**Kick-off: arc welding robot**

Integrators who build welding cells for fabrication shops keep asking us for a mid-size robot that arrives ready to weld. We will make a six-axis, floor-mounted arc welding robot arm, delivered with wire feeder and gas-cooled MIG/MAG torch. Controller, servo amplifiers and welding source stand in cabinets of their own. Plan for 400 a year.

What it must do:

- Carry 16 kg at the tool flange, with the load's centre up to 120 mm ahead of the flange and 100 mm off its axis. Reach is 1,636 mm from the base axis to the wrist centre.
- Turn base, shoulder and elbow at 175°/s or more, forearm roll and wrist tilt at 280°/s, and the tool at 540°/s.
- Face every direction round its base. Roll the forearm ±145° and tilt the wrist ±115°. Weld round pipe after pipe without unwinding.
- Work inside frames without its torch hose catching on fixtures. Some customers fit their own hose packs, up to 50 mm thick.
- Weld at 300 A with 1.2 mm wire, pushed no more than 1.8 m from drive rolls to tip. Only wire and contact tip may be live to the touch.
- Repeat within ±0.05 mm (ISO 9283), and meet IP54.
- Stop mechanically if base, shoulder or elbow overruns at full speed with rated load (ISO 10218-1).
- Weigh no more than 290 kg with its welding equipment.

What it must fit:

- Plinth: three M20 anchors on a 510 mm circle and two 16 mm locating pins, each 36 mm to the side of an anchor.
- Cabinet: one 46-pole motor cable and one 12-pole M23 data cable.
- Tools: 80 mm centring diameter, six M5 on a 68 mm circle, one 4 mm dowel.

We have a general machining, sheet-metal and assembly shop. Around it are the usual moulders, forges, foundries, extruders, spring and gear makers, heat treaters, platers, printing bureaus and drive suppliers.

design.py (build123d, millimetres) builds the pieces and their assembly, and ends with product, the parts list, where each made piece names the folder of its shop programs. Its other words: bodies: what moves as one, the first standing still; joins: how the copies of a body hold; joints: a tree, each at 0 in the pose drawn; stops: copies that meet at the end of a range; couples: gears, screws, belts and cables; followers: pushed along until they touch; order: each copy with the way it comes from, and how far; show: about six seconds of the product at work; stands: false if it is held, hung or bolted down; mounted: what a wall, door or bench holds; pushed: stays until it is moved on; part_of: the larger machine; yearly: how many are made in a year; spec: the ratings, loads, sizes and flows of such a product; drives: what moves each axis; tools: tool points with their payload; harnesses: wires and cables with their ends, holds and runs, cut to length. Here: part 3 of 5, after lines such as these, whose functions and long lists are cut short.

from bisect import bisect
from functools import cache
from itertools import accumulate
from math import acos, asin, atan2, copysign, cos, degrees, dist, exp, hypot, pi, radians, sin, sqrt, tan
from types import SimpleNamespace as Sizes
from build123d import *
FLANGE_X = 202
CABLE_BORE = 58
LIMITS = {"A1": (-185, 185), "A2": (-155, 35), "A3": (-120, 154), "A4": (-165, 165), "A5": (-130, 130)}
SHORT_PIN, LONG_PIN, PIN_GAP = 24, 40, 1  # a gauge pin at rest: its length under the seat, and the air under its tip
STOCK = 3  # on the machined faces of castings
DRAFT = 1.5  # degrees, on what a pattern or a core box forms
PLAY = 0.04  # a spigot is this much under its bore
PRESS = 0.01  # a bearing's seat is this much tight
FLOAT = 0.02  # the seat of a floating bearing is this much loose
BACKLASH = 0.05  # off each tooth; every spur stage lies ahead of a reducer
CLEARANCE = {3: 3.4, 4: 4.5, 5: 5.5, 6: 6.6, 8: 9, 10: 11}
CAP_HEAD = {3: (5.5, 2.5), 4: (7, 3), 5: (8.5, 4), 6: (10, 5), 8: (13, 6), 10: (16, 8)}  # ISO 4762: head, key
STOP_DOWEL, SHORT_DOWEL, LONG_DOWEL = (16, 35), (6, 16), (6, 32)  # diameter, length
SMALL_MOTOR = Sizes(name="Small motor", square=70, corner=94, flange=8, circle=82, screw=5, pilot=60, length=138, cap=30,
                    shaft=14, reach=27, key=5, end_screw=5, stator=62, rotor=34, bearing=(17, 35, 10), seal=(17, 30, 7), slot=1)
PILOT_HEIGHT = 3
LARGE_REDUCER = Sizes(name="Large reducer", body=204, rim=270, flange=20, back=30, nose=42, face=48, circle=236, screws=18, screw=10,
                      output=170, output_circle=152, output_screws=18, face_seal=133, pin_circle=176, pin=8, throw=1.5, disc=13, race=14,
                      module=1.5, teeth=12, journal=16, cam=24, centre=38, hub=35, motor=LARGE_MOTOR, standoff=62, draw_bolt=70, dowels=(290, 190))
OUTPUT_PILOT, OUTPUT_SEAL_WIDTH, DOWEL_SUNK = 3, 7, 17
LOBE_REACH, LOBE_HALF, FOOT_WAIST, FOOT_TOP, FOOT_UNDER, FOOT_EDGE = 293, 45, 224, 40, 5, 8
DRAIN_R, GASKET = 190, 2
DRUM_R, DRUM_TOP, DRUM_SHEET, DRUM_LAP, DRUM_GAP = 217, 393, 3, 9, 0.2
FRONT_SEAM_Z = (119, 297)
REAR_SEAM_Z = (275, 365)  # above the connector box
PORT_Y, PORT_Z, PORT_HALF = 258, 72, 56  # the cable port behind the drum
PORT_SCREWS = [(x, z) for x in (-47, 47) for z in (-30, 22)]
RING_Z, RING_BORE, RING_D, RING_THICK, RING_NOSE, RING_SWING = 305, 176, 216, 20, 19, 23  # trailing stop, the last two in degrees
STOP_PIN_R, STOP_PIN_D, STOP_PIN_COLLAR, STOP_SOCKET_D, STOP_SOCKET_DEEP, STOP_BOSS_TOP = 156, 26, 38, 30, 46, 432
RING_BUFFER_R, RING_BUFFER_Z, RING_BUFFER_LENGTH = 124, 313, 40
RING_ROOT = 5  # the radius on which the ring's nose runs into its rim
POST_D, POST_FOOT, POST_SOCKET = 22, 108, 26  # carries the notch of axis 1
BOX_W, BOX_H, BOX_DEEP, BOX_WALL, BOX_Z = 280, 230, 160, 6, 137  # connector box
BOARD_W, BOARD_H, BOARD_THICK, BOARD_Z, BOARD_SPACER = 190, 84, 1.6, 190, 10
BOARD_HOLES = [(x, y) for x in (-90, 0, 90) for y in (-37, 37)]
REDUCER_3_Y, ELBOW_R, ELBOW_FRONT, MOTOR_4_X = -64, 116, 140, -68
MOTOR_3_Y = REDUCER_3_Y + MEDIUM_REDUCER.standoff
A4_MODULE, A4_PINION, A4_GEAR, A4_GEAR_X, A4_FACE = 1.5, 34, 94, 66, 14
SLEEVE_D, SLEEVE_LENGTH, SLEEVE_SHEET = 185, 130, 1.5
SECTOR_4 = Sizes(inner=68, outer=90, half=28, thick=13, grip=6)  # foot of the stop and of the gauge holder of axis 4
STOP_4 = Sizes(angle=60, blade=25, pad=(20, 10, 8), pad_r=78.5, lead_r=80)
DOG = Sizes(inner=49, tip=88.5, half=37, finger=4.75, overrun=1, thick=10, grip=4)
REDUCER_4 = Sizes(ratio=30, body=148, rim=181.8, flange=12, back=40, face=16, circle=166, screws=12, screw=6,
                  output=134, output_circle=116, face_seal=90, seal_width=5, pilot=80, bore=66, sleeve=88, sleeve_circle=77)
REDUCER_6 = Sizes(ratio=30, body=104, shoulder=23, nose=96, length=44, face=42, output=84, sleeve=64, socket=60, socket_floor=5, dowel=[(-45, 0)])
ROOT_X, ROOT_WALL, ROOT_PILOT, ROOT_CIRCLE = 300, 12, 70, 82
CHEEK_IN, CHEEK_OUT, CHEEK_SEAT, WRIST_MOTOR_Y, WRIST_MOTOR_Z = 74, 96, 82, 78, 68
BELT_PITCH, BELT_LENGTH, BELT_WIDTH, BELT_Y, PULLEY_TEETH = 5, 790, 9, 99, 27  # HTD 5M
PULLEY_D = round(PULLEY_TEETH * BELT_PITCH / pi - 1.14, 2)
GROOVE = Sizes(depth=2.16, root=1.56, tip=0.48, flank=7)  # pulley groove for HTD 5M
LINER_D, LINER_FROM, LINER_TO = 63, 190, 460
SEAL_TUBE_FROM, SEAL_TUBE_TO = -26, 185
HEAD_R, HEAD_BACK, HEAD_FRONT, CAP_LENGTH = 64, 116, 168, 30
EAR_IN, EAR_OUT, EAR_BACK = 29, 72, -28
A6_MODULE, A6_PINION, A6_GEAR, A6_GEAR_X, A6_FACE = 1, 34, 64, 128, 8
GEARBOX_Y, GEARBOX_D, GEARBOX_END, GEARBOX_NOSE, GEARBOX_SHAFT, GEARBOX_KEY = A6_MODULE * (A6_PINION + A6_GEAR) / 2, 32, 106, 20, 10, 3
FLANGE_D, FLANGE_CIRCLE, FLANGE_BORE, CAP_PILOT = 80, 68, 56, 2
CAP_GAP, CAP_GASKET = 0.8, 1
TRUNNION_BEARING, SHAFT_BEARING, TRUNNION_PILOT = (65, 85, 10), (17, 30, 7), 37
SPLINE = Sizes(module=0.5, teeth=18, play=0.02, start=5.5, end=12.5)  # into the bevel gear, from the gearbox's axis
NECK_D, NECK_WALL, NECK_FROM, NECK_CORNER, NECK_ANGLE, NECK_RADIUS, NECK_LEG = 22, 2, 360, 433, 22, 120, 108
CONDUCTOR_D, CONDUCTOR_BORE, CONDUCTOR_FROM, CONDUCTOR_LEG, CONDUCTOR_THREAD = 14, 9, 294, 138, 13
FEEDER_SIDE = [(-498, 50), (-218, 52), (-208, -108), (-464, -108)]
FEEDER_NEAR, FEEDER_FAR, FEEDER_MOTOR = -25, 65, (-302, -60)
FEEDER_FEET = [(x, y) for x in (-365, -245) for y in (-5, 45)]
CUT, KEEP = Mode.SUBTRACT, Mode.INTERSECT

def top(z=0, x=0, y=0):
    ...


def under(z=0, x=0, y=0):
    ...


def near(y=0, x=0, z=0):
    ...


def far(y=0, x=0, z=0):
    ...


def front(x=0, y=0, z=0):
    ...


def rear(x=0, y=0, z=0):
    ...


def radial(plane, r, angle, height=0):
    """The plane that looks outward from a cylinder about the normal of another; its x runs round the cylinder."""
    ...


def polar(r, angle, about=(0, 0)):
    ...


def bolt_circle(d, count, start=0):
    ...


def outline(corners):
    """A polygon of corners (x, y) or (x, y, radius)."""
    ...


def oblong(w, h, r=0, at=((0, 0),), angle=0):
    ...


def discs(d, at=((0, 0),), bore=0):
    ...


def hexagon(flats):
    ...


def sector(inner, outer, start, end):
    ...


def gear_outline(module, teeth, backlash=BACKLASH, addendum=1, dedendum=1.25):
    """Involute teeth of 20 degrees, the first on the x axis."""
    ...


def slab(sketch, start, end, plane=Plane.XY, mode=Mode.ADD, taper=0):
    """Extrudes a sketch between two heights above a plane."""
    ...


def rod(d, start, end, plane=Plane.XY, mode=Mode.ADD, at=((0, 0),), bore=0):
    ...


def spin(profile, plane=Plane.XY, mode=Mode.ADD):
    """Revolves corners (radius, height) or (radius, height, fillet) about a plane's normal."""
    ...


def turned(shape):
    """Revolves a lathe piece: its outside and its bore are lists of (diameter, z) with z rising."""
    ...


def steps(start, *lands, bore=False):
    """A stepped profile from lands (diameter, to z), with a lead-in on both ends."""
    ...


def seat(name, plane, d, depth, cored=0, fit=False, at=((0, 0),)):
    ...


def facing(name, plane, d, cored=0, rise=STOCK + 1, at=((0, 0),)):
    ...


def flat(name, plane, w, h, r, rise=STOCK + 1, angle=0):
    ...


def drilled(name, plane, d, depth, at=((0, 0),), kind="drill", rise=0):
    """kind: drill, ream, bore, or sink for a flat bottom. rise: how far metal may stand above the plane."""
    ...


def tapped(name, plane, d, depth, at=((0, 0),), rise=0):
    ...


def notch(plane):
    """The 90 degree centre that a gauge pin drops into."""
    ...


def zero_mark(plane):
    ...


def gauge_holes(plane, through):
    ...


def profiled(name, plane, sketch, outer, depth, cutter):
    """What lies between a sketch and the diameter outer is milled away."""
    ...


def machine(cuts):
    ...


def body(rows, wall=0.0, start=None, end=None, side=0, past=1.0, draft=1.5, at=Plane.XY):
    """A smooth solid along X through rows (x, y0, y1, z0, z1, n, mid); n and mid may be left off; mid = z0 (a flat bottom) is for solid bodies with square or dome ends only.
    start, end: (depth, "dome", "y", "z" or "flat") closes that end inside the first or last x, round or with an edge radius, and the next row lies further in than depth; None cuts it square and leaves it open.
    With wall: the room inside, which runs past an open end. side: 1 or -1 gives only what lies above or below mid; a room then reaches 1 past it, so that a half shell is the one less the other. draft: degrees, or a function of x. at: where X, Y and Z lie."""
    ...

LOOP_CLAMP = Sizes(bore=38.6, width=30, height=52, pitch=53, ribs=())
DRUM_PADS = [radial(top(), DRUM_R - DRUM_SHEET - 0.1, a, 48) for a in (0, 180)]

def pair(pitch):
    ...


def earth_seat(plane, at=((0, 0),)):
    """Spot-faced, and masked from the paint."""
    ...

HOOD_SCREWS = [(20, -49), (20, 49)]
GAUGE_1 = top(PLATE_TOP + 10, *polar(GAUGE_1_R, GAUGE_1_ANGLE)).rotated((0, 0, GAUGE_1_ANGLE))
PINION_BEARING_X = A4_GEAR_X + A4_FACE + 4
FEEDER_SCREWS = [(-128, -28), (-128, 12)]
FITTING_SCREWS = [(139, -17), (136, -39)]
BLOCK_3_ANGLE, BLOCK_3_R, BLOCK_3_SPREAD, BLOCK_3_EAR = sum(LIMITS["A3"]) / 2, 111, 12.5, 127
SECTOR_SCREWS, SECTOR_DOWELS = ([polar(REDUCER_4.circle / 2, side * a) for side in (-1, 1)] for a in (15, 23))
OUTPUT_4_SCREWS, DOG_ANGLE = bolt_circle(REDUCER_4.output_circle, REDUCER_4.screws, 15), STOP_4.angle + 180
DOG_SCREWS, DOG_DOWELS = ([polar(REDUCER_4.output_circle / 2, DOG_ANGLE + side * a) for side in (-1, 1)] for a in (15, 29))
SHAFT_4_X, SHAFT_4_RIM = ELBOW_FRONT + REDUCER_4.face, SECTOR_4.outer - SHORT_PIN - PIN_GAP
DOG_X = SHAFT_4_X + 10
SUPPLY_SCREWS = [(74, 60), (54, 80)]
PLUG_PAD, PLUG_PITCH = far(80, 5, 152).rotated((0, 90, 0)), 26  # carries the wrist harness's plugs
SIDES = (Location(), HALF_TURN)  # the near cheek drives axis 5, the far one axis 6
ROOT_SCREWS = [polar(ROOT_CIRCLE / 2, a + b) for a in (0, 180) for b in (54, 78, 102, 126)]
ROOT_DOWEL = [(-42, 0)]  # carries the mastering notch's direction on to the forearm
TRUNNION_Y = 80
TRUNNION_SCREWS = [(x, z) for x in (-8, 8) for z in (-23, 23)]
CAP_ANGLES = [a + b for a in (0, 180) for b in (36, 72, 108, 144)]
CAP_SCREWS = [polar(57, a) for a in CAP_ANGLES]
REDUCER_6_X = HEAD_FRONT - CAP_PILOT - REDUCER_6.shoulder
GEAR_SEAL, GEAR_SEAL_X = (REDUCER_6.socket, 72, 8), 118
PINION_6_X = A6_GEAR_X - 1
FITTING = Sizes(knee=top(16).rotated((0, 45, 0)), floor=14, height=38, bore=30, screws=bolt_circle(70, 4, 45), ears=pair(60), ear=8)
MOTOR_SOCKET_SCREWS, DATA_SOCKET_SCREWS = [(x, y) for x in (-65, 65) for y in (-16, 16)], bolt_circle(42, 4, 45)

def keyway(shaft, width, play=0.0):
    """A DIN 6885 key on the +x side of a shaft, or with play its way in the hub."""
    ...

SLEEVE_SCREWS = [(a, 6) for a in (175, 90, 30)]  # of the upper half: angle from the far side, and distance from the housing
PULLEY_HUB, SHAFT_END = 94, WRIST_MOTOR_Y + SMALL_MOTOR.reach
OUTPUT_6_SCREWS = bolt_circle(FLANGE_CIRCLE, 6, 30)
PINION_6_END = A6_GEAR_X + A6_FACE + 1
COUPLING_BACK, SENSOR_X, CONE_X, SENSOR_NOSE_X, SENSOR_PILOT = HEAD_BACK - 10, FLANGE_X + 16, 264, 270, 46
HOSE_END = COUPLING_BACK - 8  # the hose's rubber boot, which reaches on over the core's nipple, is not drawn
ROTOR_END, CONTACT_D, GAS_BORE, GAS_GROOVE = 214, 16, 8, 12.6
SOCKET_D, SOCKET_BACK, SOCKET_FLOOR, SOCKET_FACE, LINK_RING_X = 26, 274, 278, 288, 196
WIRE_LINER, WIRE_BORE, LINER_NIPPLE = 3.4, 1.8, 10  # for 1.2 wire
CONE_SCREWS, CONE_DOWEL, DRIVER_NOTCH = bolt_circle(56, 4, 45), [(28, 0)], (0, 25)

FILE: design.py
def make_power_link_hose():
    """Copper braid round a gas hose, in a rubber jacket: it bends when the collision sensor gives way"""
    with BuildPart() as hose:
        rod(18, SENSOR_X, SOCKET_BACK, bore=GAS_BORE)
    return hose.part


def make_power_link_socket():
    with BuildPart() as socket:
        turned(Sizes(outside=steps(SOCKET_BACK, (SOCKET_D, SOCKET_FACE)), bore=steps(SOCKET_BACK, (GAS_BORE, SOCKET_FLOOR), (CONTACT_D, SOCKET_FACE), bore=True)))
    return socket.part


def make_coupling_liner():
    """Leads the wire from the hose to the neck. Its nipple screws into the coupling's core and has a funnel; its nose is centred in the power link's socket. Gas passes both"""
    nose = SOCKET_FLOOR - 0.5
    with BuildPart() as liner:
        rod(WIRE_LINER, HOSE_END, nose)
        slab(discs(LINER_NIPPLE) - discs(2, bolt_circle(6.4, 6)), HOSE_END, HOSE_END + 8)
        slab(discs(GAS_BORE - 0.2) - discs(5, bolt_circle(8.8, 3)), nose - 3, nose)
        spin([(0, HOSE_END), (1.9, HOSE_END), (WIRE_BORE / 2, HOSE_END + 4), (WIRE_BORE / 2, nose), (0, nose)], mode=CUT)
    return liner.part


def make_collision_sensor():
    """Its tool side tips by up to 10 degrees, which moves the end of the bore by 5 of the 9 that are free round the power link. Drawn as one solid"""
    with BuildPart() as sensor:
        turned(Sizes(outside=steps(SENSOR_X, (96, SENSOR_X + 10), (65, CONE_X), (SENSOR_PILOT - PLAY, SENSOR_NOSE_X)), bore=[(36, SENSOR_X), (36, SENSOR_NOSE_X)]))
        rod(CLEARANCE[5], SENSOR_X, SENSOR_X + 10, mode=CUT, at=SENSOR_SCREWS)
        rod(4, CONE_X - 12, CONE_X, mode=CUT, at=CONE_SCREWS)
        rod(4, CONE_X - 6, CONE_X, mode=CUT, at=CONE_DOWEL)
        rod(4 + FLOAT, SENSOR_X, SENSOR_X + 7, mode=CUT, at=SENSOR_DOWEL)
    return sensor.part


SENSOR_SCREWS, SENSOR_DOWEL = bolt_circle(76, 6, 30), [polar(42, 255)]


def make_bellows():
    folds = [(r, SENSOR_X + 10 + 6 * k) for k, r in enumerate((50, 57, 50, 57, 50, 57, 50))]
    with BuildPart() as bellows:
        spin([(47, SENSOR_X + 3), (50, SENSOR_X + 3), *((r, z, 1.5) for r, z in folds), (50, CONE_X + 5), (47, CONE_X + 5), *((r - 3, z) for r, z in folds[::-1])])
    return bellows.part


FEEDER_FLOOR, FEEDER_OUTLET = FEEDER_SIDE[2][1], -190
FEEDER_BAR = Sizes(lead=(-300, -50), stud=12, nose=16, start=-239, turn=-231, width=14, flat=(24, 30))  # flat: from y to y
FEEDER_ROLLS = [(x, z) for x in (-330, -274) for z in (-20.5, 20.5)]
FEEDER_NIPPLES = [front(-208, 0, -32), rear(-408, -10, -119)]
FEEDER_PANEL = front(-213, (FEEDER_NEAR + FEEDER_FAR) / 2, -28).rotated((0, -3.6, 0))
FEEDER_LID_SCREWS = [(-440, -40), (-260, -40)]
FEEDER_PLATE_SCREWS = [(-466, 16), (-249, 20), (-250, -96), (-403, -96)]


def make_feeder_case():
    with BuildPart() as case:
        slab(outline([(*p, 5) for p in FEEDER_SIDE]), -FEEDER_FAR, -FEEDER_NEAR, near())
        slab(outline([(-478, 70), (-226, 70), (-218, -94), (-448, -94)]), 4 - FEEDER_FAR, -FEEDER_NEAR - 12, near(), CUT)
        spin([(0, 0), (46, 0), (46, 8), (44, 8), (43, 68, 4), (0, 68)], near(FEEDER_NEAR, *FEEDER_MOTOR))
        # Sunk front panel, with the control socket
        slab(oblong(76, 144, 4), -4, 1, FEEDER_PANEL, CUT)
        rod(26, -4, 0, FEEDER_PANEL, at=[(-10, -38)], bore=18)
        rod(10, -8, 14, near(), at=FEEDER_ROLLS)
        for plane in FEEDER_NIPPLES:
            rod(24, -12, 0, plane)
            rod(12, -9, 0, plane, CUT)
        rod(38, -221, FEEDER_OUTLET, front())
        rod(4, -510, FEEDER_OUTLET, front(), CUT)
        rod(FEEDER_BAR.nose, FEEDER_BAR.start, FEEDER_OUTLET, front(), CUT)
        rod(FEEDER_BAR.stud, -5, 0, far(FEEDER_FAR, *FEEDER_BAR.lead), CUT)
        rod(6, 0, 13, top(FEEDER_FLOOR), CUT, FEEDER_FEET)
        rod(6, -11, 0, near(FEEDER_NEAR), CUT, FEEDER_PLATE_SCREWS)
        rod(CLEARANCE[5], -5, 0, far(FEEDER_FAR), CUT, FEEDER_LID_SCREWS)
    return case.part


def make_feeder_current_bar():
    """From the supply lead to the torch hose, inside the insulating case; the wire passes through its nose."""
    b = FEEDER_BAR
    (x, z), (y0, y1) = b.lead, b.flat
    with BuildPart() as bar:
        rod(b.nose, b.start, FEEDER_OUTLET, front())
        rod(b.stud, 0, y1 - 1, far(0, b.turn))
        slab(oblong(hypot(x - b.turn, z) + b.width, b.width, b.width / 2, [((x + b.turn) / 2, z / 2)], degrees(atan2(-z, b.turn - x))), -y1, -y0, near())
        rod(b.stud, y0 + 1, FEEDER_FAR, far(0, x, z))
        rod(4, b.start, FEEDER_OUTLET, front(), CUT)
    return bar.part


def make_feeder_lid():
    (x0, z0), (x1, z1) = FEEDER_SIDE[:2]
    with BuildPart() as lid:
        slab(outline([(x0, z0), (x0 + 2, z0 + 12, 9), (x1 - 2, z1 + 28, 12), (x1, z1)]), -FEEDER_FAR, -FEEDER_NEAR - 3, near())
        for x, z in ((-421, 78), (-278, 85)):
            slab(outline([(x - 15, z - 14), (x - 13, z, 4), (x + 13, z, 4), (x + 15, z - 14)]), -10, 14, near())
            slab(oblong(1.5, 10, at=[(x - 5, z), (x + 5, z)]), -10, 14, near(), CUT)  # between the hinge's knuckles
        slab(oblong(220, 20, at=[(-350, 9 - z0)]), -12, -4, far(FEEDER_FAR))
        rod(5, -12, -4, far(FEEDER_FAR), CUT, FEEDER_LID_SCREWS)
    return lid.part


def make_feeder_nipple():
    with BuildPart() as nipple:
        slab(hexagon(19), 0, 9)
        spin([(3, -8), (6, -8), (6, 0), (7, 0), (7, 14), (9.5, 14), (9.5, 32, 2), (6, 32), (6, 46), (3, 46)])
    return nipple.part


def make_insulating_bush():
    with BuildPart() as bush:
        spin([(3.1, -7.5), (4.3, -7.5), (4.3, 0), (7.5, 0), (7.5, BUSH_COLLAR), (3.1, BUSH_COLLAR)])
    return bush.part


BUSH_COLLAR, SUPPLY_PLATE = 2, 6
SUPPLY_Y, SUPPLY_FEET = MOTOR_3_Y + SUPPLY_PLATE, [(112, -104), (150, -134)]


def make_supply_box():
    """Where the cell's welding current, gas and control lines are coupled."""
    with BuildPart() as box:
        slab(outline([(98, -66, 4), (162, -66, 4), (162, -126), (176, -126), (176, -52, 4), (200, -52, 4), (200, -134, 4), (166, -138), (160, -148, 4), (98, -144, 4)]), -SUPPLY_Y - 44, -SUPPLY_Y, near())
        rod(6, -14, 0, near(SUPPLY_Y), CUT, SUPPLY_FEET)
        rod(24, 0, 14, far(SUPPLY_Y + 44), at=[(116, 116), (146, 116)], bore=13)
        rod(22, 0, 22, rear(98, SUPPLY_Y + 22, -108))
    return box.part

# ================================================================ Small castings
# A dowel takes each block's shear, and the screws only its tipping. Axis 2: 105 kN at full speed, 42 kN in the front screw. Axis 3: 30 kN and 14 kN.
BLOCK_2 = Sizes(inner=104, ledge=7, outer=139, half=18.5, height=40, buffer=(124, 25), screws=[polar(LARGE_REDUCER.circle / 2, a) for a in (-10, 10)], screw=10, dowel=LARGE_REDUCER.circle / 2)
BLOCK_3 = Sizes(inner=96.5, ledge=0, outer=124.5, half=24.5, height=50, buffer=(BLOCK_3_R, 34), screws=[polar(BLOCK_3_R, side * BLOCK_3_SPREAD) for side in (-1, 1)], screw=8, dowel=BLOCK_3_R)


def buffer_seats(b):
    """On the block's two ends, which lean by the draft."""
    ends = [Plane((*polar(b.buffer[0], side * b.half), -STOCK), (0, 0, 1), (*polar(1, side * (b.half + 90)), 0)) for side in (-1, 1)]
    return [Plane(end.location * Rot(0, DRAFT, 0) * Pos(b.buffer[1] + STOCK, 0)) for end in ends]


def block_cuts(b):
    middle, long = (b.inner * cos(radians(b.half)) + b.outer) / 2, 2 * b.outer * sin(radians(b.half)) + 16
    return [flat("sole", under(0, middle), long, 52, 11, angle=90), flat("top", top(b.height, middle), long, 52, 11, angle=90),
            drilled("counterbores", top(b.height), CAP_HEAD[b.screw][0] + 2, b.screw, b.screws, "sink"),
            drilled("screws", top(b.height), CLEARANCE[b.screw], b.height + 0.5, b.screws),
            drilled("dowel", under(0, b.dowel), STOP_DOWEL[0] + FLOAT, STOP_DOWEL[1] - DOWEL_SUNK + 1, kind="ream")]


def block_jig(b):
    return [tapped("buffer", plane, 8, 10) for plane in buffer_seats(b)]


def block_casting(b):
    with BuildPart() as block:
        crown, lean = b.height + STOCK, (b.height + 2 * STOCK) * tan(radians(DRAFT))
        slab(outline([(0, 0), polar(200, -b.half), polar(200, b.half)]), -STOCK, crown, taper=DRAFT)
        spin([(b.inner, -STOCK), (b.outer, -STOCK), (b.outer - lean, crown), (b.inner + lean, crown)], mode=KEEP)
        if b.ledge:  # the pad on the link arm's hub passes over it
            slab(discs(2 * (b.inner + b.ledge)), b.height - b.screw - 1, crown + 1, mode=CUT, taper=-DRAFT)
    return block.part


def make_buffer_block(b):
    with BuildPart() as block:
        add(block_casting(b))
        machine(block_cuts(b) + block_jig(b))
    return block.part


CAP_FRONT, CAP_GRIP, FLANGE_SEAL = HEAD_FRONT + CAP_LENGTH, 10, (FLANGE_D, 100, 10)
CAP_CUTS = [
    facing("end of the pilot", rear(HEAD_FRONT - CAP_PILOT), 154, 80),
    Sizes(kind="spigot", name="pilot", plane=rear(HEAD_FRONT - CAP_PILOT), d=REDUCER_6.body - PLAY, outer=160, depth=CAP_PILOT + CAP_GAP, at=((0, 0),)),
    seat("bore", rear(HEAD_FRONT - CAP_PILOT), REDUCER_6.nose + 0.5, CAP_LENGTH - 6, 80),
    drilled("screws", rear(HEAD_FRONT), CLEARANCE[5], CAP_GRIP + 1, CAP_SCREWS),
    facing("front", front(CAP_FRONT), 154, 80),
    seat("seat of the seal", front(CAP_FRONT), FLANGE_SEAL[1], FLANGE_SEAL[2], 80, True),
    seat("scallops for the screw heads", front(CAP_FRONT), 14.5, CAP_LENGTH - CAP_GRIP, at=[polar(59.5, a) for a in CAP_ANGLES]),
]
CAP_JIG = [zero_mark(front(CAP_FRONT, 54))]


def cap_casting():
    with BuildPart() as cap:
        start, end = HEAD_FRONT - CAP_PILOT - STOCK, CAP_FRONT + STOCK
        slab(discs(2 * HEAD_R + 0.4), start, end, front(), taper=DRAFT)
        for side in SIDES:
            add(side * body([(x, EAR_IN, EAR_OUT - by, by - 32, 32 - by, 2.4, 0) for x, by in ((start, -0.3), (HEAD_FRONT + 12, 0.9), (end, 4))]))
        slab(discs(89), start, end, front(), CUT, -2)
    return cap.part


def make_wrist_cap():
    with BuildPart() as cap:
        add(cap_casting())
        machine(CAP_CUTS + CAP_JIG)
    return cap.part


def make_cap_gasket():
    with BuildPart() as gasket:
        slab(discs(2 * HEAD_R - 1) + discs(44, [(GEARBOX_Y, 0)]), 0, CAP_GASKET)
        rod(REDUCER_6.body + 0.2, 0, CAP_GASKET, mode=CUT)
        rod(CLEARANCE[5], 0, CAP_GASKET, mode=CUT, at=CAP_SCREWS)
    return gasket.part


# Connector box: z = 0 against the cable port, y down
BOX = far(PORT_Y + GASKET, 0, BOX_Z)
BOX_FLOOR, BOX_RIM, LID_THICK = 8, 16, 4
BOX_PORT, BOARD_AT = (0, BOX_Z - PORT_Z), (0, BOX_Z - BOARD_Z)
LID_ROWS = [(x, side * (BOX_H - BOX_RIM) / 2) for x in (-115, 0, 115) for side in (-1, 1)]
LID_SCREWS = LID_ROWS + pair(BOX_W - BOX_RIM)  # on all four sides, so that the lid presses its gasket all round
MOTOR_SOCKET_AT, DATA_SOCKET_AT, BOX_SCREEN = (0, 62), (-30, -62), 64
BOX_EARTH, BOX_EARTHS = top(22), [(x, y) for x in (-98, 98) for y in (40, 76)]  # the star point
BOX_CUTS = [
    flat("face for the port", under(0, *BOX_PORT), 126, 106, 11),
    drilled("port screws", under(0, *BOX_PORT), CLEARANCE[6], BOX_FLOOR + 3, [(x, -y) for x, y in PORT_SCREWS]),
    *[flat("rim", top(BOX_DEEP, 0, side * (BOX_H - BOX_RIM) / 2), BOX_W + 12, 30, 11) for side in (-1, 1)],
    *[flat("rim", top(BOX_DEEP, side * (BOX_W - BOX_RIM) / 2), BOX_H + 12, 30, 11, angle=90) for side in (-1, 1)],
    tapped("lid screws", top(BOX_DEEP), 5, 9, LID_SCREWS),
    drilled("seats of the port screws", top(BOX_FLOOR, *BOX_PORT), 16, 0, PORT_SCREWS, "sink", STOCK),
    earth_seat(BOX_EARTH, BOX_EARTHS),
]
BOX_JIG = [tapped("board spacers", top(BOX_FLOOR + 8, *BOARD_AT), 3, 7, BOARD_HOLES), tapped("earth screws", BOX_EARTH, 6, 11, BOX_EARTHS)]


@cache
def box_skin():
    with BuildPart() as skin:
        slab(oblong(BOX_W, BOX_H, 16), BOX_DEEP + STOCK, 3, taper=DRAFT)
        fillet(skin.faces().sort_by(Axis.Z)[0].edges(), 8)
        slab(oblong(2 * PORT_HALF + 2, 80, 10, [BOX_PORT]), 10, -STOCK, taper=3)
    return skin.part


@cache
def box_room():
    """The inside, which runs on through the mouth and the port."""
    with BuildPart() as room:
        slab(oblong(BOX_W - 2 * BOX_WALL - 1, BOX_H - 2 * BOX_WALL - 1, 10), BOX_DEEP - 15, BOX_FLOOR + 2, taper=DRAFT)
        for end in (BOX_DEEP - 15, BOX_DEEP + 30):
            slab(oblong(BOX_W - 2 * BOX_RIM, BOX_H - 2 * BOX_RIM, 8), BOX_DEEP + STOCK, end, taper=DRAFT)
        slab(oblong(76, 60, 20, [BOX_PORT]), BOX_FLOOR + 2, -20, taper=DRAFT)
        slab(discs(12, BOARD_HOLES), 0, 8, top(BOX_FLOOR, *BOARD_AT), CUT, 3)
        slab(oblong(BOX_W, 8), BOX_FLOOR, BOX_SCREEN, mode=CUT, taper=DRAFT)  # a wall between the board and the motor cables
        slab(discs(18, BOX_EARTHS), -14, STOCK, BOX_EARTH, CUT, DRAFT)
    return room.part


def box_casting():
    with BuildPart() as box:
        add(box_skin())
        add(box_room(), mode=CUT)
    return box.part


def make_connector_box():
    with BuildPart() as box:
        add(box_casting())
        machine(BOX_CUTS + BOX_JIG)
    return box.part


# ================================================================ Sheet pieces
LID_JIG = [tapped("motor socket", top(LID_THICK, *MOTOR_SOCKET_AT), 4, 6, MOTOR_SOCKET_SCREWS), tapped("data socket", top(LID_THICK, *DATA_SOCKET_AT), 4, 6, DATA_SOCKET_SCREWS)]


def lid_blank():
    with BuildPart() as lid:
        slab(oblong(BOX_W, BOX_H, 16), 0, LID_THICK)
        slab(oblong(112, 35, 3, [MOTOR_SOCKET_AT]), 0, LID_THICK, mode=CUT)  # cut-out for a heavy-duty housing, size 24B
        rod(20.5, 0, LID_THICK, mode=CUT, at=[DATA_SOCKET_AT])  # for an M23 flange socket
        rod(CLEARANCE[5], 0, LID_THICK, mode=CUT, at=LID_SCREWS)
    return lid.part


def make_box_lid():
    with BuildPart() as lid:
        add(lid_blank())
        machine(LID_JIG)
    return lid.part


def make_lid_gasket():
    with BuildPart() as gasket:
        slab(oblong(BOX_W, BOX_H, 16), 0, GASKET + 0.5)
        slab(oblong(BOX_W - 2 * BOX_RIM, BOX_H - 2 * BOX_RIM, 8), 0, 3, mode=CUT)
        rod(6, 0, 3, mode=CUT, at=LID_SCREWS)
    return gasket.part


PORT_EARTH = (-27, 0)


def make_port_gasket():
    """Shuts the port. It is slit from one side, and slipped over earth wire and conduit."""
    with BuildPart() as gasket:
        slab(oblong(2 * PORT_HALF, 78, 10), 0, GASKET + 0.5)
        rod(LOOP_CLAMP.bore - 0.3, 0, 3, mode=CUT)
        rod(3.8, 0, 3, mode=CUT, at=[PORT_EARTH])
        slab(oblong(PORT_HALF, 0.2, at=[(-PORT_HALF / 2 - 1, 0)]), 0, 3, mode=CUT)
        rod(7, 0, 3, mode=CUT, at=PORT_SCREWS)
    return gasket.part


def make_resolver_board():
    with BuildPart() as board:
        slab(oblong(BOARD_W, BOARD_H), 0, BOARD_THICK)
        rod(3.2, 0, BOARD_THICK, mode=CUT, at=BOARD_HOLES)
    return board.part


CLINCH_HOLE = 8.7
DRUM_SHIFT, DRUM_NOTCH = (DRUM_SHEET + DRUM_GAP) / 2, (PORT_HALF + 1.5, PORT_Z + 39.5)


def seam_heights(notch_side):
    """Of the screws in a drum half's lapping end, and of the nuts in its other end."""
    return (FRONT_SEAM_Z, REAR_SEAM_Z)[::notch_side]


def make_drum_half(notch_side):
    """Half a cylinder on +x. Its end at -y laps over the other half; its end at +y lies under it and has the nuts."""
    with BuildPart() as half:
        rod(2 * DRUM_R, FOOT_TOP, DRUM_TOP, bore=2 * (DRUM_R - DRUM_SHEET))
        split(bisect_by=Plane.YZ)
        slab(oblong(DRUM_LAP, DRUM_SHEET, at=[(-DRUM_LAP / 2, side * (DRUM_R - DRUM_SHEET / 2)) for side in (-1, 1)]), FOOT_TOP, DRUM_TOP)
        for angle, d, heights in zip((-90, 90), (CLEARANCE[6], CLINCH_HOLE), seam_heights(notch_side)):
            for z in heights:
                rod(d, -3, 1, radial(top(), DRUM_R, angle, z), CUT)
        rod(7, -3, 1, radial(top(0, 0, DRUM_SHIFT), DRUM_R, 0, DRUM_PADS[0].origin.Z), CUT)
        edge = polar(240, notch_side * degrees(acos(DRUM_NOTCH[0] / DRUM_R)))
        slab(outline([(0, 0), edge, (-20, notch_side * 240)]), FOOT_TOP, DRUM_NOTCH[1], mode=CUT)  # round the cable port
    return half.part


def make_trailing_ring():
    with BuildPart() as ring:
        rod(RING_D, 0, RING_THICK)
        flank = [polar(RING_BUFFER_LENGTH / 2, 180 - RING_NOSE, polar(r, 90 - RING_NOSE)) for r in (98, STOP_PIN_R + 7)]  # square to its buffer where they meet
        (x0, y0), (x1, y1) = flank
        slab(outline([(-x0, y0), (x0, y0), (x1, y1, 3), (-x1, y1, 3)]), 0, RING_THICK)
        fillet(ring.edges().filter_by(Axis.Z).filter_by(lambda e: e.center().Y > y0).sort_by(Axis.Y)[:2], RING_ROOT)
        rod(RING_BORE, 0, RING_THICK, mode=CUT)
    return ring.part


POST_TOP = GAUGE_1.origin.Z - SHORT_PIN - PIN_GAP
POST_JIG = [notch(top(POST_TOP))]


def make_zero_post():
    with BuildPart() as post:
        rod(POST_D, POST_FOOT, POST_TOP)
        machine(POST_JIG)
    return post.part


# Two dowelled sectors stand on reducer 4: the end stop, with a pad on each side of its blade, and the gauge's holder, which takes no blow
# The dog holds four times the drive's peak torque. At 9 kN its finger bends, long before dowels or shaft suffer, and it is renewed with the pads.
PAD_FACE = 180 - LIMITS["A4"][1] - DOG.overrun - DOG.finger  # degrees from the blade's middle
PAD_SEATS = [Plane((*polar(STOP_4.pad_r, side * PAD_FACE), DOG_X + DOG.thick / 2 - ELBOW_FRONT - REDUCER_4.flange), (*polar(1, side * PAD_FACE), 0),
                   (*polar(1, side * (PAD_FACE + 90)), 0)).offset(-STOP_4.pad[2]) for side in (-1, 1)]
GAUGE_4 = radial(top(), SECTOR_4.outer, 0, 7)
STOP_4_LEAD = top(STOP_4.blade, STOP_4.lead_r)
SECTOR_HOLES = [drilled("counterbores", top(SECTOR_4.thick), 10.5, SECTOR_4.thick - SECTOR_4.grip, SECTOR_SCREWS, "sink"),
                drilled("screws", top(SECTOR_4.thick), CLEARANCE[6], SECTOR_4.thick + 0.3, SECTOR_SCREWS),
                drilled("dowels", top(SECTOR_4.thick), SHORT_DOWEL[0] + FLOAT, SECTOR_4.thick + 0.3, SECTOR_DOWELS, "ream")]
STOP_4_CUTS = [*[flat("side of the blade", top(SECTOR_4.thick, *tuple(plane.offset(22).origin)[:2]), 48, 44, 6, STOP_4.blade - SECTOR_4.thick, side * PAD_FACE)
                 for side, plane in zip((-1, 1), PAD_SEATS)], *SECTOR_HOLES, tapped("lead clamp", STOP_4_LEAD, 6, 13)]
HOLDER_PLATE = 15
HOLDER_CUTS = [flat("top", top(SECTOR_4.thick, 75), 96, 42, 6, HOLDER_PLATE - SECTOR_4.thick, 90), *SECTOR_HOLES]
HOLDER_JIG = gauge_holes(GAUGE_4, SHORT_PIN)
DOG_CUTS = [drilled("counterbores", top(DOG.thick), 10.5, DOG.thick - DOG.grip, DOG_SCREWS, "sink"), drilled("screws", top(DOG.thick), CLEARANCE[6], DOG.thick + 0.3, DOG_SCREWS),
            drilled("dowels", top(DOG.thick), SHORT_DOWEL[0] + FLOAT, DOG.thick + 0.3, DOG_DOWELS, "ream")]


def sector_blank(thick):
    with BuildPart() as blank:
        slab(sector(SECTOR_4.inner, SECTOR_4.outer, -SECTOR_4.half, SECTOR_4.half), 0, thick)
    return blank.part


def make_axis_4_stop():
    with BuildPart() as stop:
        add(sector_blank(STOP_4.blade))
        machine(STOP_4_CUTS)
    return stop.part


def make_gauge_holder():
    with BuildPart() as holder:
        add(sector_blank(HOLDER_PLATE))
        machine(HOLDER_CUTS + HOLDER_JIG)
    return holder.part


def make_stop_pad():
    with BuildPart() as pad:
        slab(oblong(*STOP_4.pad[:2]), 0, STOP_4.pad[2])
    return pad.part


def dog_blank():
    with BuildSketch() as plan:
        add(sector(DOG.inner, SHAFT_4_RIM + 1, DOG_ANGLE - DOG.half, DOG_ANGLE + DOG.half))
        add(sector(SHAFT_4_RIM, DOG.tip, DOG_ANGLE - DOG.finger, DOG_ANGLE + DOG.finger))
        fillet(plan.vertices(), 1.5)
    with BuildPart() as blank:
        slab(plan.sketch, 0, DOG.thick)
    return blank.part


def make_axis_4_dog():
    with BuildPart() as dog:
        add(dog_blank())
        machine(DOG_CUTS)
    return dog.part


SLEEVE_GAP, SEAM_ANGLE, SEAM_Z = 0.2, 4, 118
SEAM_SCREWS = [(a, SEAM_Z) for a in (SEAM_ANGLE, 180 - SEAM_ANGLE)]
LEAD_HOLE = (0, 52, 26)  # in the far seam: angle, distance, diameter
SLEEVE_HOLES = [*[(*spot, CLEARANCE[4]) for spot in SLEEVE_SCREWS + SEAM_SCREWS], LEAD_HOLE, (0, REDUCER_4.flange + GAUGE_4.origin.Z, 21)]


def make_sleeve_half(side):
    """side: 1 for the upper half, -1 for the lower."""
    with BuildPart() as sleeve:
        slab(sector(SLEEVE_D / 2 - SLEEVE_SHEET, SLEEVE_D / 2, SLEEVE_GAP / 2, 180 - SLEEVE_GAP / 2), 0, SLEEVE_LENGTH)
        for a, z, d in SLEEVE_HOLES:
            rod(d, -5, 1, radial(top(), SLEEVE_D / 2, a, z), CUT)
        if side < 0:
            mirror(about=Plane.XZ, mode=Mode.REPLACE)
    return sleeve.part


STRAP_HALF, STRAP_WIDE, STRAP_THICK = 9, 16, 4
STRAP_JIG = [tapped("seam screw", radial(top(), SLEEVE_D / 2 - SLEEVE_SHEET, side * SEAM_ANGLE), 4, 6) for side in (-1, 1)]


def make_seam_strap():
    with BuildPart() as strap:  # behind the sleeve's seam
        d = SLEEVE_D - 2 * SLEEVE_SHEET
        rod(d, -STRAP_WIDE / 2, STRAP_WIDE / 2, bore=d - 2 * STRAP_THICK)
        slab(outline([(0, 0), polar(120, -STRAP_HALF), polar(120, STRAP_HALF)]), -STRAP_WIDE, STRAP_WIDE, mode=KEEP)
        machine(STRAP_JIG)
    return strap.part


def make_grommet():
    """As it sits in the sleeve."""
    a, z, d = LEAD_HOLE
    plane, inside = radial(top(), SLEEVE_D / 2, a, z), SLEEVE_D - 2 * SLEEVE_SHEET
    with BuildPart() as groove:
        rod(SLEEVE_D, 0, SLEEVE_LENGTH, bore=inside)
        rod(d, -10, 5, plane, CUT)
    with BuildPart() as grommet:
        rod(d + 7, -10, 5, plane, bore=d - 8)
        rod(SLEEVE_D + 4, 0, SLEEVE_LENGTH, mode=KEEP, bore=inside - 4)
        add(groove.part, mode=CUT)
    return grommet.part


BRACKET_THICK, BRACKET_RADIUS, BRACKET_TOP, BRACKET_SHELF, INSULATOR = 8, 12, 40, (-385, -225, 124), 12
BRACKET_BEND = BRACKET_TOP - BRACKET_THICK - BRACKET_RADIUS
BRACKET_LIP = Sizes(end=-156, deep=32, blend=16)  # the fold runs on past the web's neck, under motor 4
BRACKET_WEB = [(BRACKET_LIP.end, 6, 6), (-134, 25, 10), (-112, 28, 6), (-112, -44, 6), (-160, -46, 10), (-222, -18, 20), (-312, -18, 30), (BRACKET_SHELF[0], 6, 6)]
BRACKET_SLOT, BRACKET_SPARES = (90, 12, 6, [(-272, -2)]), [(-204, 2), (-340, 6)]


def shelf_edge():
    """The free edge of shelf and lip: x, depth from the web, radius."""
    (x0, x1, deep), lip = BRACKET_SHELF, BRACKET_LIP
    return [(x0, deep, 0), (x1, deep, 0), (x1, lip.deep, lip.blend), (lip.end, lip.deep, 0)]


def make_feeder_bracket():
    """The web lies on z = 0; the shelf is folded toward -z."""
    (x0, _, deep), x1, t = BRACKET_SHELF, BRACKET_LIP.end, BRACKET_THICK
    with BuildPart() as bracket:
        slab(outline([*BRACKET_WEB, (x0, BRACKET_BEND), (x1, BRACKET_BEND)]), 0, t)
        slab(outline([(BRACKET_BEND - 1, 0), (BRACKET_TOP - t, 0, BRACKET_RADIUS), (BRACKET_TOP - t, -deep), (BRACKET_TOP, -deep),
                      (BRACKET_TOP, t, BRACKET_RADIUS + t), (BRACKET_BEND - 1, t)]), x0, x1, front())
        slab(outline([*shelf_edge()[1:], (x1, deep)]), -t, 0, far(BRACKET_TOP), CUT)
        slab(oblong(*BRACKET_SLOT), 0, t, mode=CUT)
        rod(CLEARANCE[8], 0, t, mode=CUT, at=FEEDER_SCREWS + BRACKET_SPARES)
        rod(CLEARANCE[8], -t, 0, far(BRACKET_TOP), CUT, [(x, y - REDUCER_3_Y) for x, y in FEEDER_FEET])
    return bracket.part


def make_clamp_plate():
    with BuildPart() as plate:
        slab(outline([(-112, -44, 3), (-112, 38, 3), (-156, 38, 3), (-148, -44, 3)]), 0, BRACKET_THICK)
        rod(CLEARANCE[8], 0, BRACKET_THICK, mode=CUT, at=FEEDER_SCREWS)
    return plate.part


FITTING_AT = top(4, 158, 26)


def make_conduit_bracket():
    with BuildPart() as bracket:
        slab(outline([(125, -50, 5), (148, -50, 8), (191, -8, 10), (191, 59, 9), (125, 59, 9)]), 0, 4)
        rod(CLEARANCE[8], 0, 4, mode=CUT, at=FITTING_SCREWS)
        slab(oblong(80, FITTING.bore + 2, 99, [(0, 24)], 90), -4, 0, FITTING_AT, CUT)  # open, so that the harness is laid in
        rod(CLEARANCE[5], -4, 0, FITTING_AT, CUT, FITTING.screws)
    return bracket.part


def make_supply_bracket():
    with BuildPart() as bracket:
        slab(outline([(38, -81, 5), (75, -44, 5), (122, -90), (160, -90, 5), (160, -144, 5), (100, -142, 5)]), 0, SUPPLY_PLATE)
        rod(CLEARANCE[8], 0, SUPPLY_PLATE, mode=CUT, at=[(x, -v) for x, v in SUPPLY_SCREWS])
        rod(CLEARANCE[6], 0, SUPPLY_PLATE, mode=CUT, at=SUPPLY_FEET)
    return bracket.part


# ================================================================ Printed pieces
LEAD_CLAMP = Sizes(width=18, length=32, top=12, seat=8.5, groove=17, foot=3.4, tunnel=(4.5, 2), tunnels=((-10.5, 3.5), (10.5, 3.5)))


def make_lead_clamp():
    """A solid saddle with its screw sunk under the harness, which is strapped down through the tunnels."""
    c = LEAD_CLAMP
    with BuildPart() as clamp:
        slab(oblong(c.width, c.length, 4), 0, c.top)
        rod(c.groove, -c.length, c.length, near(0, 0, c.seat + c.groove / 2), CUT)
        slab(oblong(*c.tunnel, 1, c.tunnels), -c.width, c.width, front(), CUT)
        slab(oblong(5, c.tunnel[0], at=[(side * c.width / 2, y) for side in (-1, 1) for y, z in c.tunnels]), c.tunnels[0][1], c.top, mode=CUT)
        spin([(0, 0), (CLEARANCE[6] / 2, 0), (CLEARANCE[6] / 2, c.foot), (6.3, c.foot), (6.3, c.top), (0, c.top)], mode=CUT)
    return clamp.part


PLUG_HOLDER = Sizes(width=20, height=21, bore=21.2, wall=2, foot=5, seats=[(k - 1.5) * PLUG_PITCH for k in range(4)])  # for M17 couplers


def make_plug_holder():
    """Four spring clips on a bar, with the screws sunk under the middle two."""
    h = PLUG_HOLDER
    with BuildPart() as holder:
        slab(oblong(3 * PLUG_PITCH + 14, h.width), 0, 12)
        rod(h.bore + 2 * h.wall, -h.width / 2, h.width / 2, near(), at=[(x, h.height) for x in h.seats])
        rod(h.bore, -h.width, h.width, near(), CUT, [(x, h.height) for x in h.seats])
        for x in h.seats:
            slab(outline([(x, h.height - 6), (x + 13, h.height + 8), (x + 13, 40), (x - 13, 40), (x - 13, h.height + 8)]), -h.width, h.width, near(), CUT)
        rod(CLEARANCE[5], 0, h.height, mode=CUT, at=pair(PLUG_PITCH))
        rod(10.5, h.foot, h.height, mode=CUT, at=pair(PLUG_PITCH))
    return holder.part


def make_cable_hood():
    """Over the slot in the column's plate, open toward -x."""
    with BuildPart() as hood:
        slab(outline([(-10, 0), (84, 0), (84, 72, 66), (-10, 72)]), -40, 40, near())
        fillet([e for e in hood.edges() if abs(e.center().Y) > 39 and e.center().Z > 1 and e.center().X > -9], 28)
        slab(oblong(24, 110, 6, [(HOOD_SCREWS[0][0], 0)]), 0, 4)
        with BuildPart(mode=CUT) as room:
            slab(outline([(-10, 0), (81, 0), (81, 69, 63), (-10, 69)]), -37, 37, near())
            fillet([e for e in room.edges() if abs(e.center().Y) > 36 and e.center().Z > 1 and e.center().X > -9], 25)
        rod(CLEARANCE[5], 0, 4, mode=CUT, at=HOOD_SCREWS)
    return hood.part


# ================================================================ Turned pieces: z is the distance along their axis, from the link's origin
def lathe_piece(outside, bore=None, threads=(), cuts=(), fillets=()):
    """threads: (male, diameter, pitch, from z, to z). fillets: the radius in a shoulder's corner (diameter, z)."""
    return Sizes(outside=outside, bore=bore, threads=threads, cuts=list(cuts), fillets=dict(fillets))


def make_turned(shape):
    with BuildPart() as piece:
        turned(shape)
        machine(shape.cuts)
    return piece.part


# The stop pin's shank takes the blow, and the stud only keeps it in
STUD_END = STOP_SOCKET_DEEP + 16
STOP_PIN = lathe_piece([(STOP_PIN_D - 1, -57), (STOP_PIN_D, -56.5), (STOP_PIN_D, -3), *steps(-3, (STOP_PIN_COLLAR, 0), (STOP_SOCKET_D - 2 * PLAY, STOP_SOCKET_DEEP - 1), (7.6, STOP_SOCKET_DEEP + 3), (10, STUD_END))],
                       fillets={(STOP_PIN_D, -3): 5},
                       threads=[(True, 10, 1.5, STUD_END, STOP_SOCKET_DEEP + 3)], cuts=[drilled("tommy bar", front(STOP_PIN_D / 2, 0, -38), 6, STOP_PIN_D + 1)])

# Axis 4
SHAFT_4_D, SHAFT_4_HUB = 76, 82
LINER_RING_X = SHAFT_4_X + 3  # this O-ring keeps the elbow's oil out of the forearm
LINER_SCREWS = [radial(top(), SHAFT_4_D / 2, a, 225) for a in (90, 270)]
# The tube swells to a hub, which runs into the flange on a radius
HOLLOW_SHAFT = lathe_piece(
    [*steps(SHAFT_4_X - 3, (REDUCER_4.pilot - PLAY, SHAFT_4_X), (2 * SHAFT_4_RIM, DOG_X)), (SHAFT_4_HUB, DOG_X), (SHAFT_4_HUB, DOG_X + 20), (SHAFT_4_D, DOG_X + 40),
     (SHAFT_4_D, ROOT_X - 20), (98, ROOT_X - 20), *steps(ROOT_X - 20, (98, ROOT_X), (ROOT_PILOT - PLAY, ROOT_X + 4))[2:]],
    steps(SHAFT_4_X - 3, (LINER_D + 0.5, LINER_RING_X - 1.8), (LINER_D + 4.8, LINER_RING_X + 1.8), (LINER_D - 0.08, SEAL_TUBE_TO), (CABLE_BORE, LINER_FROM), (LINER_D + 0.3, ROOT_X + 4), bore=True),
    fillets={(SHAFT_4_HUB, DOG_X): 6, (SHAFT_4_D, ROOT_X - 20): 5},
    cuts=[drilled("output screws", under(SHAFT_4_X), CLEARANCE[6], 11, OUTPUT_4_SCREWS), drilled("dowels of the dog", under(SHAFT_4_X), SHORT_DOWEL[0], 11, [(x, -y) for x, y in DOG_DOWELS], "ream"),
          tapped("root screws", top(ROOT_X), 6, 23, ROOT_SCREWS), drilled("dowel of the forearm", top(ROOT_X), SHORT_DOWEL[0], 8, ROOT_DOWEL, "ream"),
          *[tapped("set screw", plane, 5, 9) for plane in LINER_SCREWS], notch(radial(top(), SHAFT_4_RIM, 0, ELBOW_FRONT + REDUCER_4.flange + GAUGE_4.origin.Z))])
# Pressed into the hollow shaft; the lip of the elbow's oil seal runs on its hardened and ground end
SEAL_TUBE = lathe_piece([(LINER_D - 2, SEAL_TUBE_FROM), (LINER_D, SEAL_TUBE_FROM + 3), *steps(0, (LINER_D, SEAL_TUBE_TO))[2:]],
                        steps(SEAL_TUBE_FROM, (CABLE_BORE, SEAL_TUBE_TO), bore=True))
# The four spur gears run at 10 to 14 m/s, and their flanks see under 400 MPa at peak torque. They are cut from tempered steel and finish-hobbed
PINION_4_FLOOR = MOTOR_4_X + SMALL_MOTOR.reach + 1
PINION_4 = lathe_piece(
    steps(MOTOR_4_X + PILOT_HEIGHT, (17.5, MOTOR_4_X + 4), (30, A4_GEAR_X - 1), (A4_MODULE * (A4_PINION + 2), A4_GEAR_X + A4_FACE + 1), (17.5, PINION_BEARING_X + 1), (15 + PRESS, PINION_BEARING_X + 6)),
    steps(MOTOR_4_X + PILOT_HEIGHT, (SMALL_MOTOR.shaft, PINION_4_FLOOR), (5.5, PINION_4_FLOOR + 7), (11, PINION_BEARING_X + 6), bore=True),
    cuts=[flat("keyway", Plane((4, 0, MOTOR_4_X + 13), (0, 0, 1), (1, 0, 0)), 30, SMALL_MOTOR.key, 2, 11)])
GEAR_4 = lathe_piece(
    steps(A4_GEAR_X, (A4_MODULE * (A4_GEAR + 2), A4_GEAR_X + A4_FACE)), steps(A4_GEAR_X, (REDUCER_4.bore, A4_GEAR_X + A4_FACE - 2), (REDUCER_4.sleeve, A4_GEAR_X + A4_FACE), bore=True),
    cuts=[drilled("screws", under(A4_GEAR_X), CLEARANCE[4], A4_FACE, bolt_circle(REDUCER_4.sleeve_circle, 6))])


def make_gear(shape, module, teeth, start, end, key=0, backlash=BACKLASH):
    with BuildPart() as gear:
        turned(shape)
        slab(discs(module * (teeth + 4)) - gear_outline(module, teeth, backlash), start, end, mode=CUT)
        if key:
            slab(keyway(shape.bore[1][0], key, 0.2), start, end, mode=CUT)
        machine(shape.cuts)
    return gear.part


def make_axis_4_pinion():
    return make_gear(PINION_4, A4_MODULE, A4_PINION, A4_GEAR_X - 1, A4_GEAR_X + A4_FACE + 1)


def make_axis_4_gear():
    return make_gear(GEAR_4, A4_MODULE, A4_GEAR, A4_GEAR_X, A4_GEAR_X + A4_FACE)


LINER_JIG = [drilled("for the set screw", plane.offset((LINER_D - SHAFT_4_D) / 2), CLEARANCE[5], 4) for plane in LINER_SCREWS]


def make_bore_liner():
    with BuildPart() as liner:
        rod(LINER_D, LINER_FROM, LINER_TO, bore=CABLE_BORE)
        machine(LINER_JIG)
    return liner.part


# Belt drives
PULLEY_FACE, PULLEY_FLOOR = BELT_Y + BELT_WIDTH + 2.5, SHAFT_END + 0.5


def pulley_bore(start):
    return steps(start, (SMALL_MOTOR.shaft, PULLEY_FLOOR), (21, PULLEY_FACE), bore=True)


def pulley_outline():
    g, r = GROOVE, PULLEY_D / 2
    apex = (r - g.depth + g.root - g.root / sin(radians(g.flank)), 0)
    groove = outline([(*apex, g.root), polar(16, -g.flank, apex), polar(16, g.flank, apex)])
    with BuildSketch() as teeth:
        Circle(r)
        with PolarLocations(0, PULLEY_TEETH):
            add(groove, mode=CUT)
        fillet([v for v in teeth.vertices() if hypot(v.X, v.Y) > r - 0.01], g.tip)
    return teeth.sketch


def pulley_grooves(plane):
    return profiled("HTD 5M teeth", plane, pulley_outline, PULLEY_D, BELT_WIDTH + 3, 2.5)


MOTOR_PULLEY = lathe_piece(
    steps(WRIST_MOTOR_Y + PILOT_HEIGHT, (17.5, WRIST_MOTOR_Y + 4), (26, BELT_Y - 2.5), (48, BELT_Y - 0.5), (PULLEY_D, PULLEY_FACE)),
    pulley_bore(WRIST_MOTOR_Y + PILOT_HEIGHT), cuts=[pulley_grooves(top(PULLEY_FACE))])
DRIVEN_PULLEY = lathe_piece(
    steps(PULLEY_HUB, (21, BELT_Y - 2.5), (PULLEY_D, PULLEY_FACE - 2), (48, PULLEY_FACE)),
    pulley_bore(PULLEY_HUB), cuts=[pulley_grooves(under(BELT_Y - 2.5))])


def make_pulley(shape):
    with BuildPart() as pulley:
        turned(shape)
        slab(keyway(SMALL_MOTOR.shaft, SMALL_MOTOR.key, 0.3), shape.bore[0][1], PULLEY_FLOOR, mode=CUT)
        machine(shape.cuts)
    return pulley.part


# Axis 6 but for the flange's rim
# The pulley's end screw clamps both inner rings and their spacer; the outer rings slide in their seats, one each side of the trunnion's web.
# 100 N of belt pull load the outer bearing with 193 N of its 4.6 kN. The spline passes only torque.
TRUNNION_TOP, TRUNNION_GRIP = PULLEY_HUB, 10
SHAFT_BEARINGS = (EAR_OUT + 1, TRUNNION_TOP - SHAFT_BEARING[2])
SPACER_FROM, SPACER_TO = SHAFT_BEARINGS[0] + SHAFT_BEARING[2], SHAFT_BEARINGS[1]
SHAFT_6_SEAT, TRUNNION_SEAT = SHAFT_BEARING[0] + PRESS, SHAFT_BEARING[1] + FLOAT
TRUNNION = lathe_piece(
    steps(EAR_OUT - 3, (TRUNNION_PILOT - PLAY, EAR_OUT), (62, TRUNNION_Y), (TRUNNION_BEARING[0] + PRESS, TRUNNION_Y + TRUNNION_BEARING[2]), (70, TRUNNION_TOP)),
    steps(EAR_OUT - 3, (TRUNNION_SEAT, SPACER_FROM + 0.05), (27, SPACER_TO - 0.05), (TRUNNION_SEAT, TRUNNION_TOP), bore=True),
    cuts=[drilled("counterbores", top(TRUNNION_TOP), 10, TRUNNION_TOP - EAR_OUT - TRUNNION_GRIP, TRUNNION_SCREWS, "sink"), drilled("screws", top(TRUNNION_TOP), CLEARANCE[5], 23, TRUNNION_SCREWS)])
BEARING_SPACER = lathe_piece([(20.5, SPACER_FROM), (20.5, SPACER_TO)], [(17.1, SPACER_FROM), (17.1, SPACER_TO)])
KEY_6 = Plane((4, 0, (PULLEY_HUB + SHAFT_END) / 2), (0, 0, 1), (1, 0, 0))
SPLINE_FROM, SPLINE_TO = GEARBOX_Y + SPLINE.start, GEARBOX_Y + SPLINE.end
SHAFT_6 = lathe_piece(
    steps(SPLINE_FROM, (SPLINE.module * (SPLINE.teeth + 2), SPLINE_TO), (7.5, SHAFT_BEARINGS[0] - 2), (20, SHAFT_BEARINGS[0]), (SHAFT_6_SEAT, PULLEY_HUB - 0.5), (SMALL_MOTOR.shaft, SHAFT_END)),
    cuts=[flat("keyway", KEY_6, 9, SMALL_MOTOR.key, 2, 3), tapped("end screw", top(SHAFT_END), 5, 12)])

PINION_6 = lathe_piece(steps(PINION_6_X, (A6_MODULE * (A6_PINION + 2), PINION_6_END)), steps(PINION_6_X, (GEARBOX_SHAFT, PINION_6_END), bore=True))
# The rear hub is the gear seal's track; the front one is pressed into the wave generator, and holds 20 N m where 3 pass
GEAR_6_END, GEAR_6_HUBS = REDUCER_6_X + REDUCER_6.socket_floor, (GEAR_SEAL[0], REDUCER_6.socket + 0.04)
GEAR_6 = lathe_piece(steps(GEAR_SEAL_X + 1, (GEAR_6_HUBS[0], A6_GEAR_X), (A6_MODULE * (A6_GEAR + 2), A6_GEAR_X + A6_FACE), (GEAR_6_HUBS[1], GEAR_6_END)),
                     steps(GEAR_SEAL_X + 1, (FLANGE_BORE, GEAR_6_END), bore=True))
FLANGE_BACK, FLANGE_SCREWS, FLANGE_DOWEL = REDUCER_6_X + REDUCER_6.face, bolt_circle(FLANGE_CIRCLE, 6), [polar(FLANGE_CIRCLE / 2, 75)]
FLANGE = lathe_piece(
    steps(FLANGE_BACK, (FLANGE_D, FLANGE_X)), steps(FLANGE_BACK, (FLANGE_BORE, FLANGE_X), bore=True),
    cuts=[tapped("tool screws", top(FLANGE_X), 5, 10, FLANGE_SCREWS), drilled("dowel", top(FLANGE_X), 4, 6, FLANGE_DOWEL, "ream"),
          drilled("counterbores", top(FLANGE_X), 7.5, 5, OUTPUT_6_SCREWS, "sink"), drilled("output screws", top(FLANGE_X), CLEARANCE[4], 18, OUTPUT_6_SCREWS),
          zero_mark(radial(top(), FLANGE_D / 2, 0, FLANGE_X - 2))])


def make_axis_6_shaft():
    return make_gear(SHAFT_6, SPLINE.module, SPLINE.teeth, SPLINE_FROM, SPLINE_TO, backlash=SPLINE.play)


def make_key():
    with BuildPart() as key:
        slab(oblong(9, SMALL_MOTOR.key, 2.5), 0, SMALL_MOTOR.key)
    return key.part


# Torch
INSULATING_DISC = lathe_piece(
    steps(FLANGE_X - 3, (96, SENSOR_X)), steps(FLANGE_X - 3, (FLANGE_D + 0.1, FLANGE_X), (2 * DRIVER_NOTCH[1], SENSOR_X), bore=True),
    cuts=[drilled("counterbores", top(SENSOR_X), 11, 8, FLANGE_SCREWS, "sink"), drilled("screws", top(SENSOR_X), CLEARANCE[5], 16.5, FLANGE_SCREWS),
          drilled("dowel", top(SENSOR_X), 4, 16.5, FLANGE_DOWEL, "ream"), tapped("sensor screws", top(SENSOR_X), 5, 11.5, SENSOR_SCREWS),
          drilled("dowel of the sensor", top(SENSOR_X), 4, 6, SENSOR_DOWEL, "ream"), drilled("notch that turns the coupling", top(SENSOR_X), 6, 16.5, [DRIVER_NOTCH], "groove"),
          zero_mark(radial(top(), 48, 0, FLANGE_X))])
# Three dowels and a key pin carry the flange's direction on to the neck
CONE_NOSE, CONE_GRIP, CUP_END, FERRULE_X, FERRULE_D = 337, 16, 301, 304, 24
KEY_PIN = radial(top(), FERRULE_D / 2, 0, CONE_NOSE - 4)
CUP = ((42, 280), (32, CUP_END))
TORCH_CONE = lathe_piece(
    [(95, CONE_X), (96, CONE_X + 0.5), (96, CONE_X + 5), (102, CONE_X + 5), (102, 279), (42, 305), (36, 305), (36, 314), (29.6, 314), (29.6, 318), (32, 318), (32, CONE_NOSE - 1), (30, CONE_NOSE)],
    steps(CONE_X, (SENSOR_PILOT, SENSOR_NOSE_X + 0.5), *((d + 0.1, z + 0.1) for d, z in CUP), (FERRULE_D, CONE_NOSE), bore=True), [(True, 32, 1.5, CONE_NOSE, 318)],
    [drilled("counterbores", top(CONE_X + CONE_GRIP), 8, 0, CONE_SCREWS, "sink", 25), drilled("screws", under(CONE_X), CLEARANCE[4], CONE_GRIP + 1, CONE_SCREWS),
     drilled("dowel", under(CONE_X), 4 + FLOAT, 7, CONE_DOWEL, "ream"), flat("slot for the key pin", radial(top(), FERRULE_D / 2 - 0.5, 0, CONE_NOSE), 16, 4 + FLOAT, 1.6, 5, 90)])
SOCKET_INSULATOR = lathe_piece(steps(SENSOR_NOSE_X, *CUP), steps(SENSOR_NOSE_X, (20, SOCKET_BACK), (SOCKET_D + 0.2, CUP_END), bore=True))
# The ferrule's collar stays 0.5 off the cone, so that the union nut presses thrust ring and plug onto the face of the power link's socket
COLLAR_X = CONE_NOSE + 6
UNION_NUT = lathe_piece(steps(315, (40, 352)), steps(315, (32, CONE_NOSE + 1), (30.5, COLLAR_X), (26.3, 352), bore=True), [(False, 32, 1.5, 315, CONE_NOSE + 1)])
NUT_GRIP = lathe_piece(steps(315, (50, 338)), steps(315, (39.92, 338), bore=True), cuts=[drilled("flutes", top(338), 8, 17, bolt_circle(54, 10), "groove")])
NECK_BORE, PLUG_X, PLUG_END, GAS_RING_X = NECK_D - 2 * NECK_WALL, SOCKET_FLOOR + 2, 300, SOCKET_FLOOR + 5.5
NECK_FERRULE = lathe_piece(
    steps(FERRULE_X, (FERRULE_D - PLAY, CONE_NOSE + 0.5), (30, COLLAR_X), (26, 385)), steps(FERRULE_X, (NECK_BORE, NECK_FROM), (NECK_D + 0.1, 385), bore=True),
    cuts=[drilled("key pin", KEY_PIN, 4, 5, kind="ream")])
NECK_PLUG = lathe_piece(steps(PLUG_X, (CONTACT_D - PLAY, GAS_RING_X - 1.4), (GAS_GROOVE, GAS_RING_X + 1.4), (CONTACT_D - PLAY, SOCKET_FACE), (23, PLUG_END)),
                        steps(PLUG_X, (GAS_BORE, CONDUCTOR_FROM), (CONDUCTOR_D + 0.1, PLUG_END), bore=True))
THRUST_RING = lathe_piece(steps(PLUG_END, (FERRULE_D - 0.3, FERRULE_X)), steps(PLUG_END, (CONDUCTOR_D + 0.1, FERRULE_X), bore=True))

# Beyond the bend, z is measured along the slanted leg from the corner. The nozzle screws onto the dead outer tube's seat; a ceramic sleeve centres the conductor in it.
NOZZLE_X, TIP_FROM, TIP_SEAT = 124, 147, 155
NOZZLE_SEAT = lathe_piece(steps(95, (27, NOZZLE_X), (20.6, 127), (22, 135)), steps(95, (NECK_D + 0.1, NECK_LEG), (NECK_BORE, 135), bore=True), [(True, 22, 1, 135, 127)])
DIFFUSER = lathe_piece(
    steps(127, (10, 135.5), (8.6, CONDUCTOR_LEG), (16, 142), (12, TIP_SEAT)), steps(127, (6, 145), (5, TIP_SEAT), bore=True), [(True, 10, 1, 127, 135.5)],
    [*[flat("spanner flat", radial(top(), 5, a, 151.5), 14, 9, 3, 1.5) for a in (0, 180)],
     *[drilled("gas hole", radial(top(), 6, a, 143.8), 2.5, 4) for a in (0, 90, 180, 270)], tapped("contact tip", top(TIP_SEAT), 6, 10)])
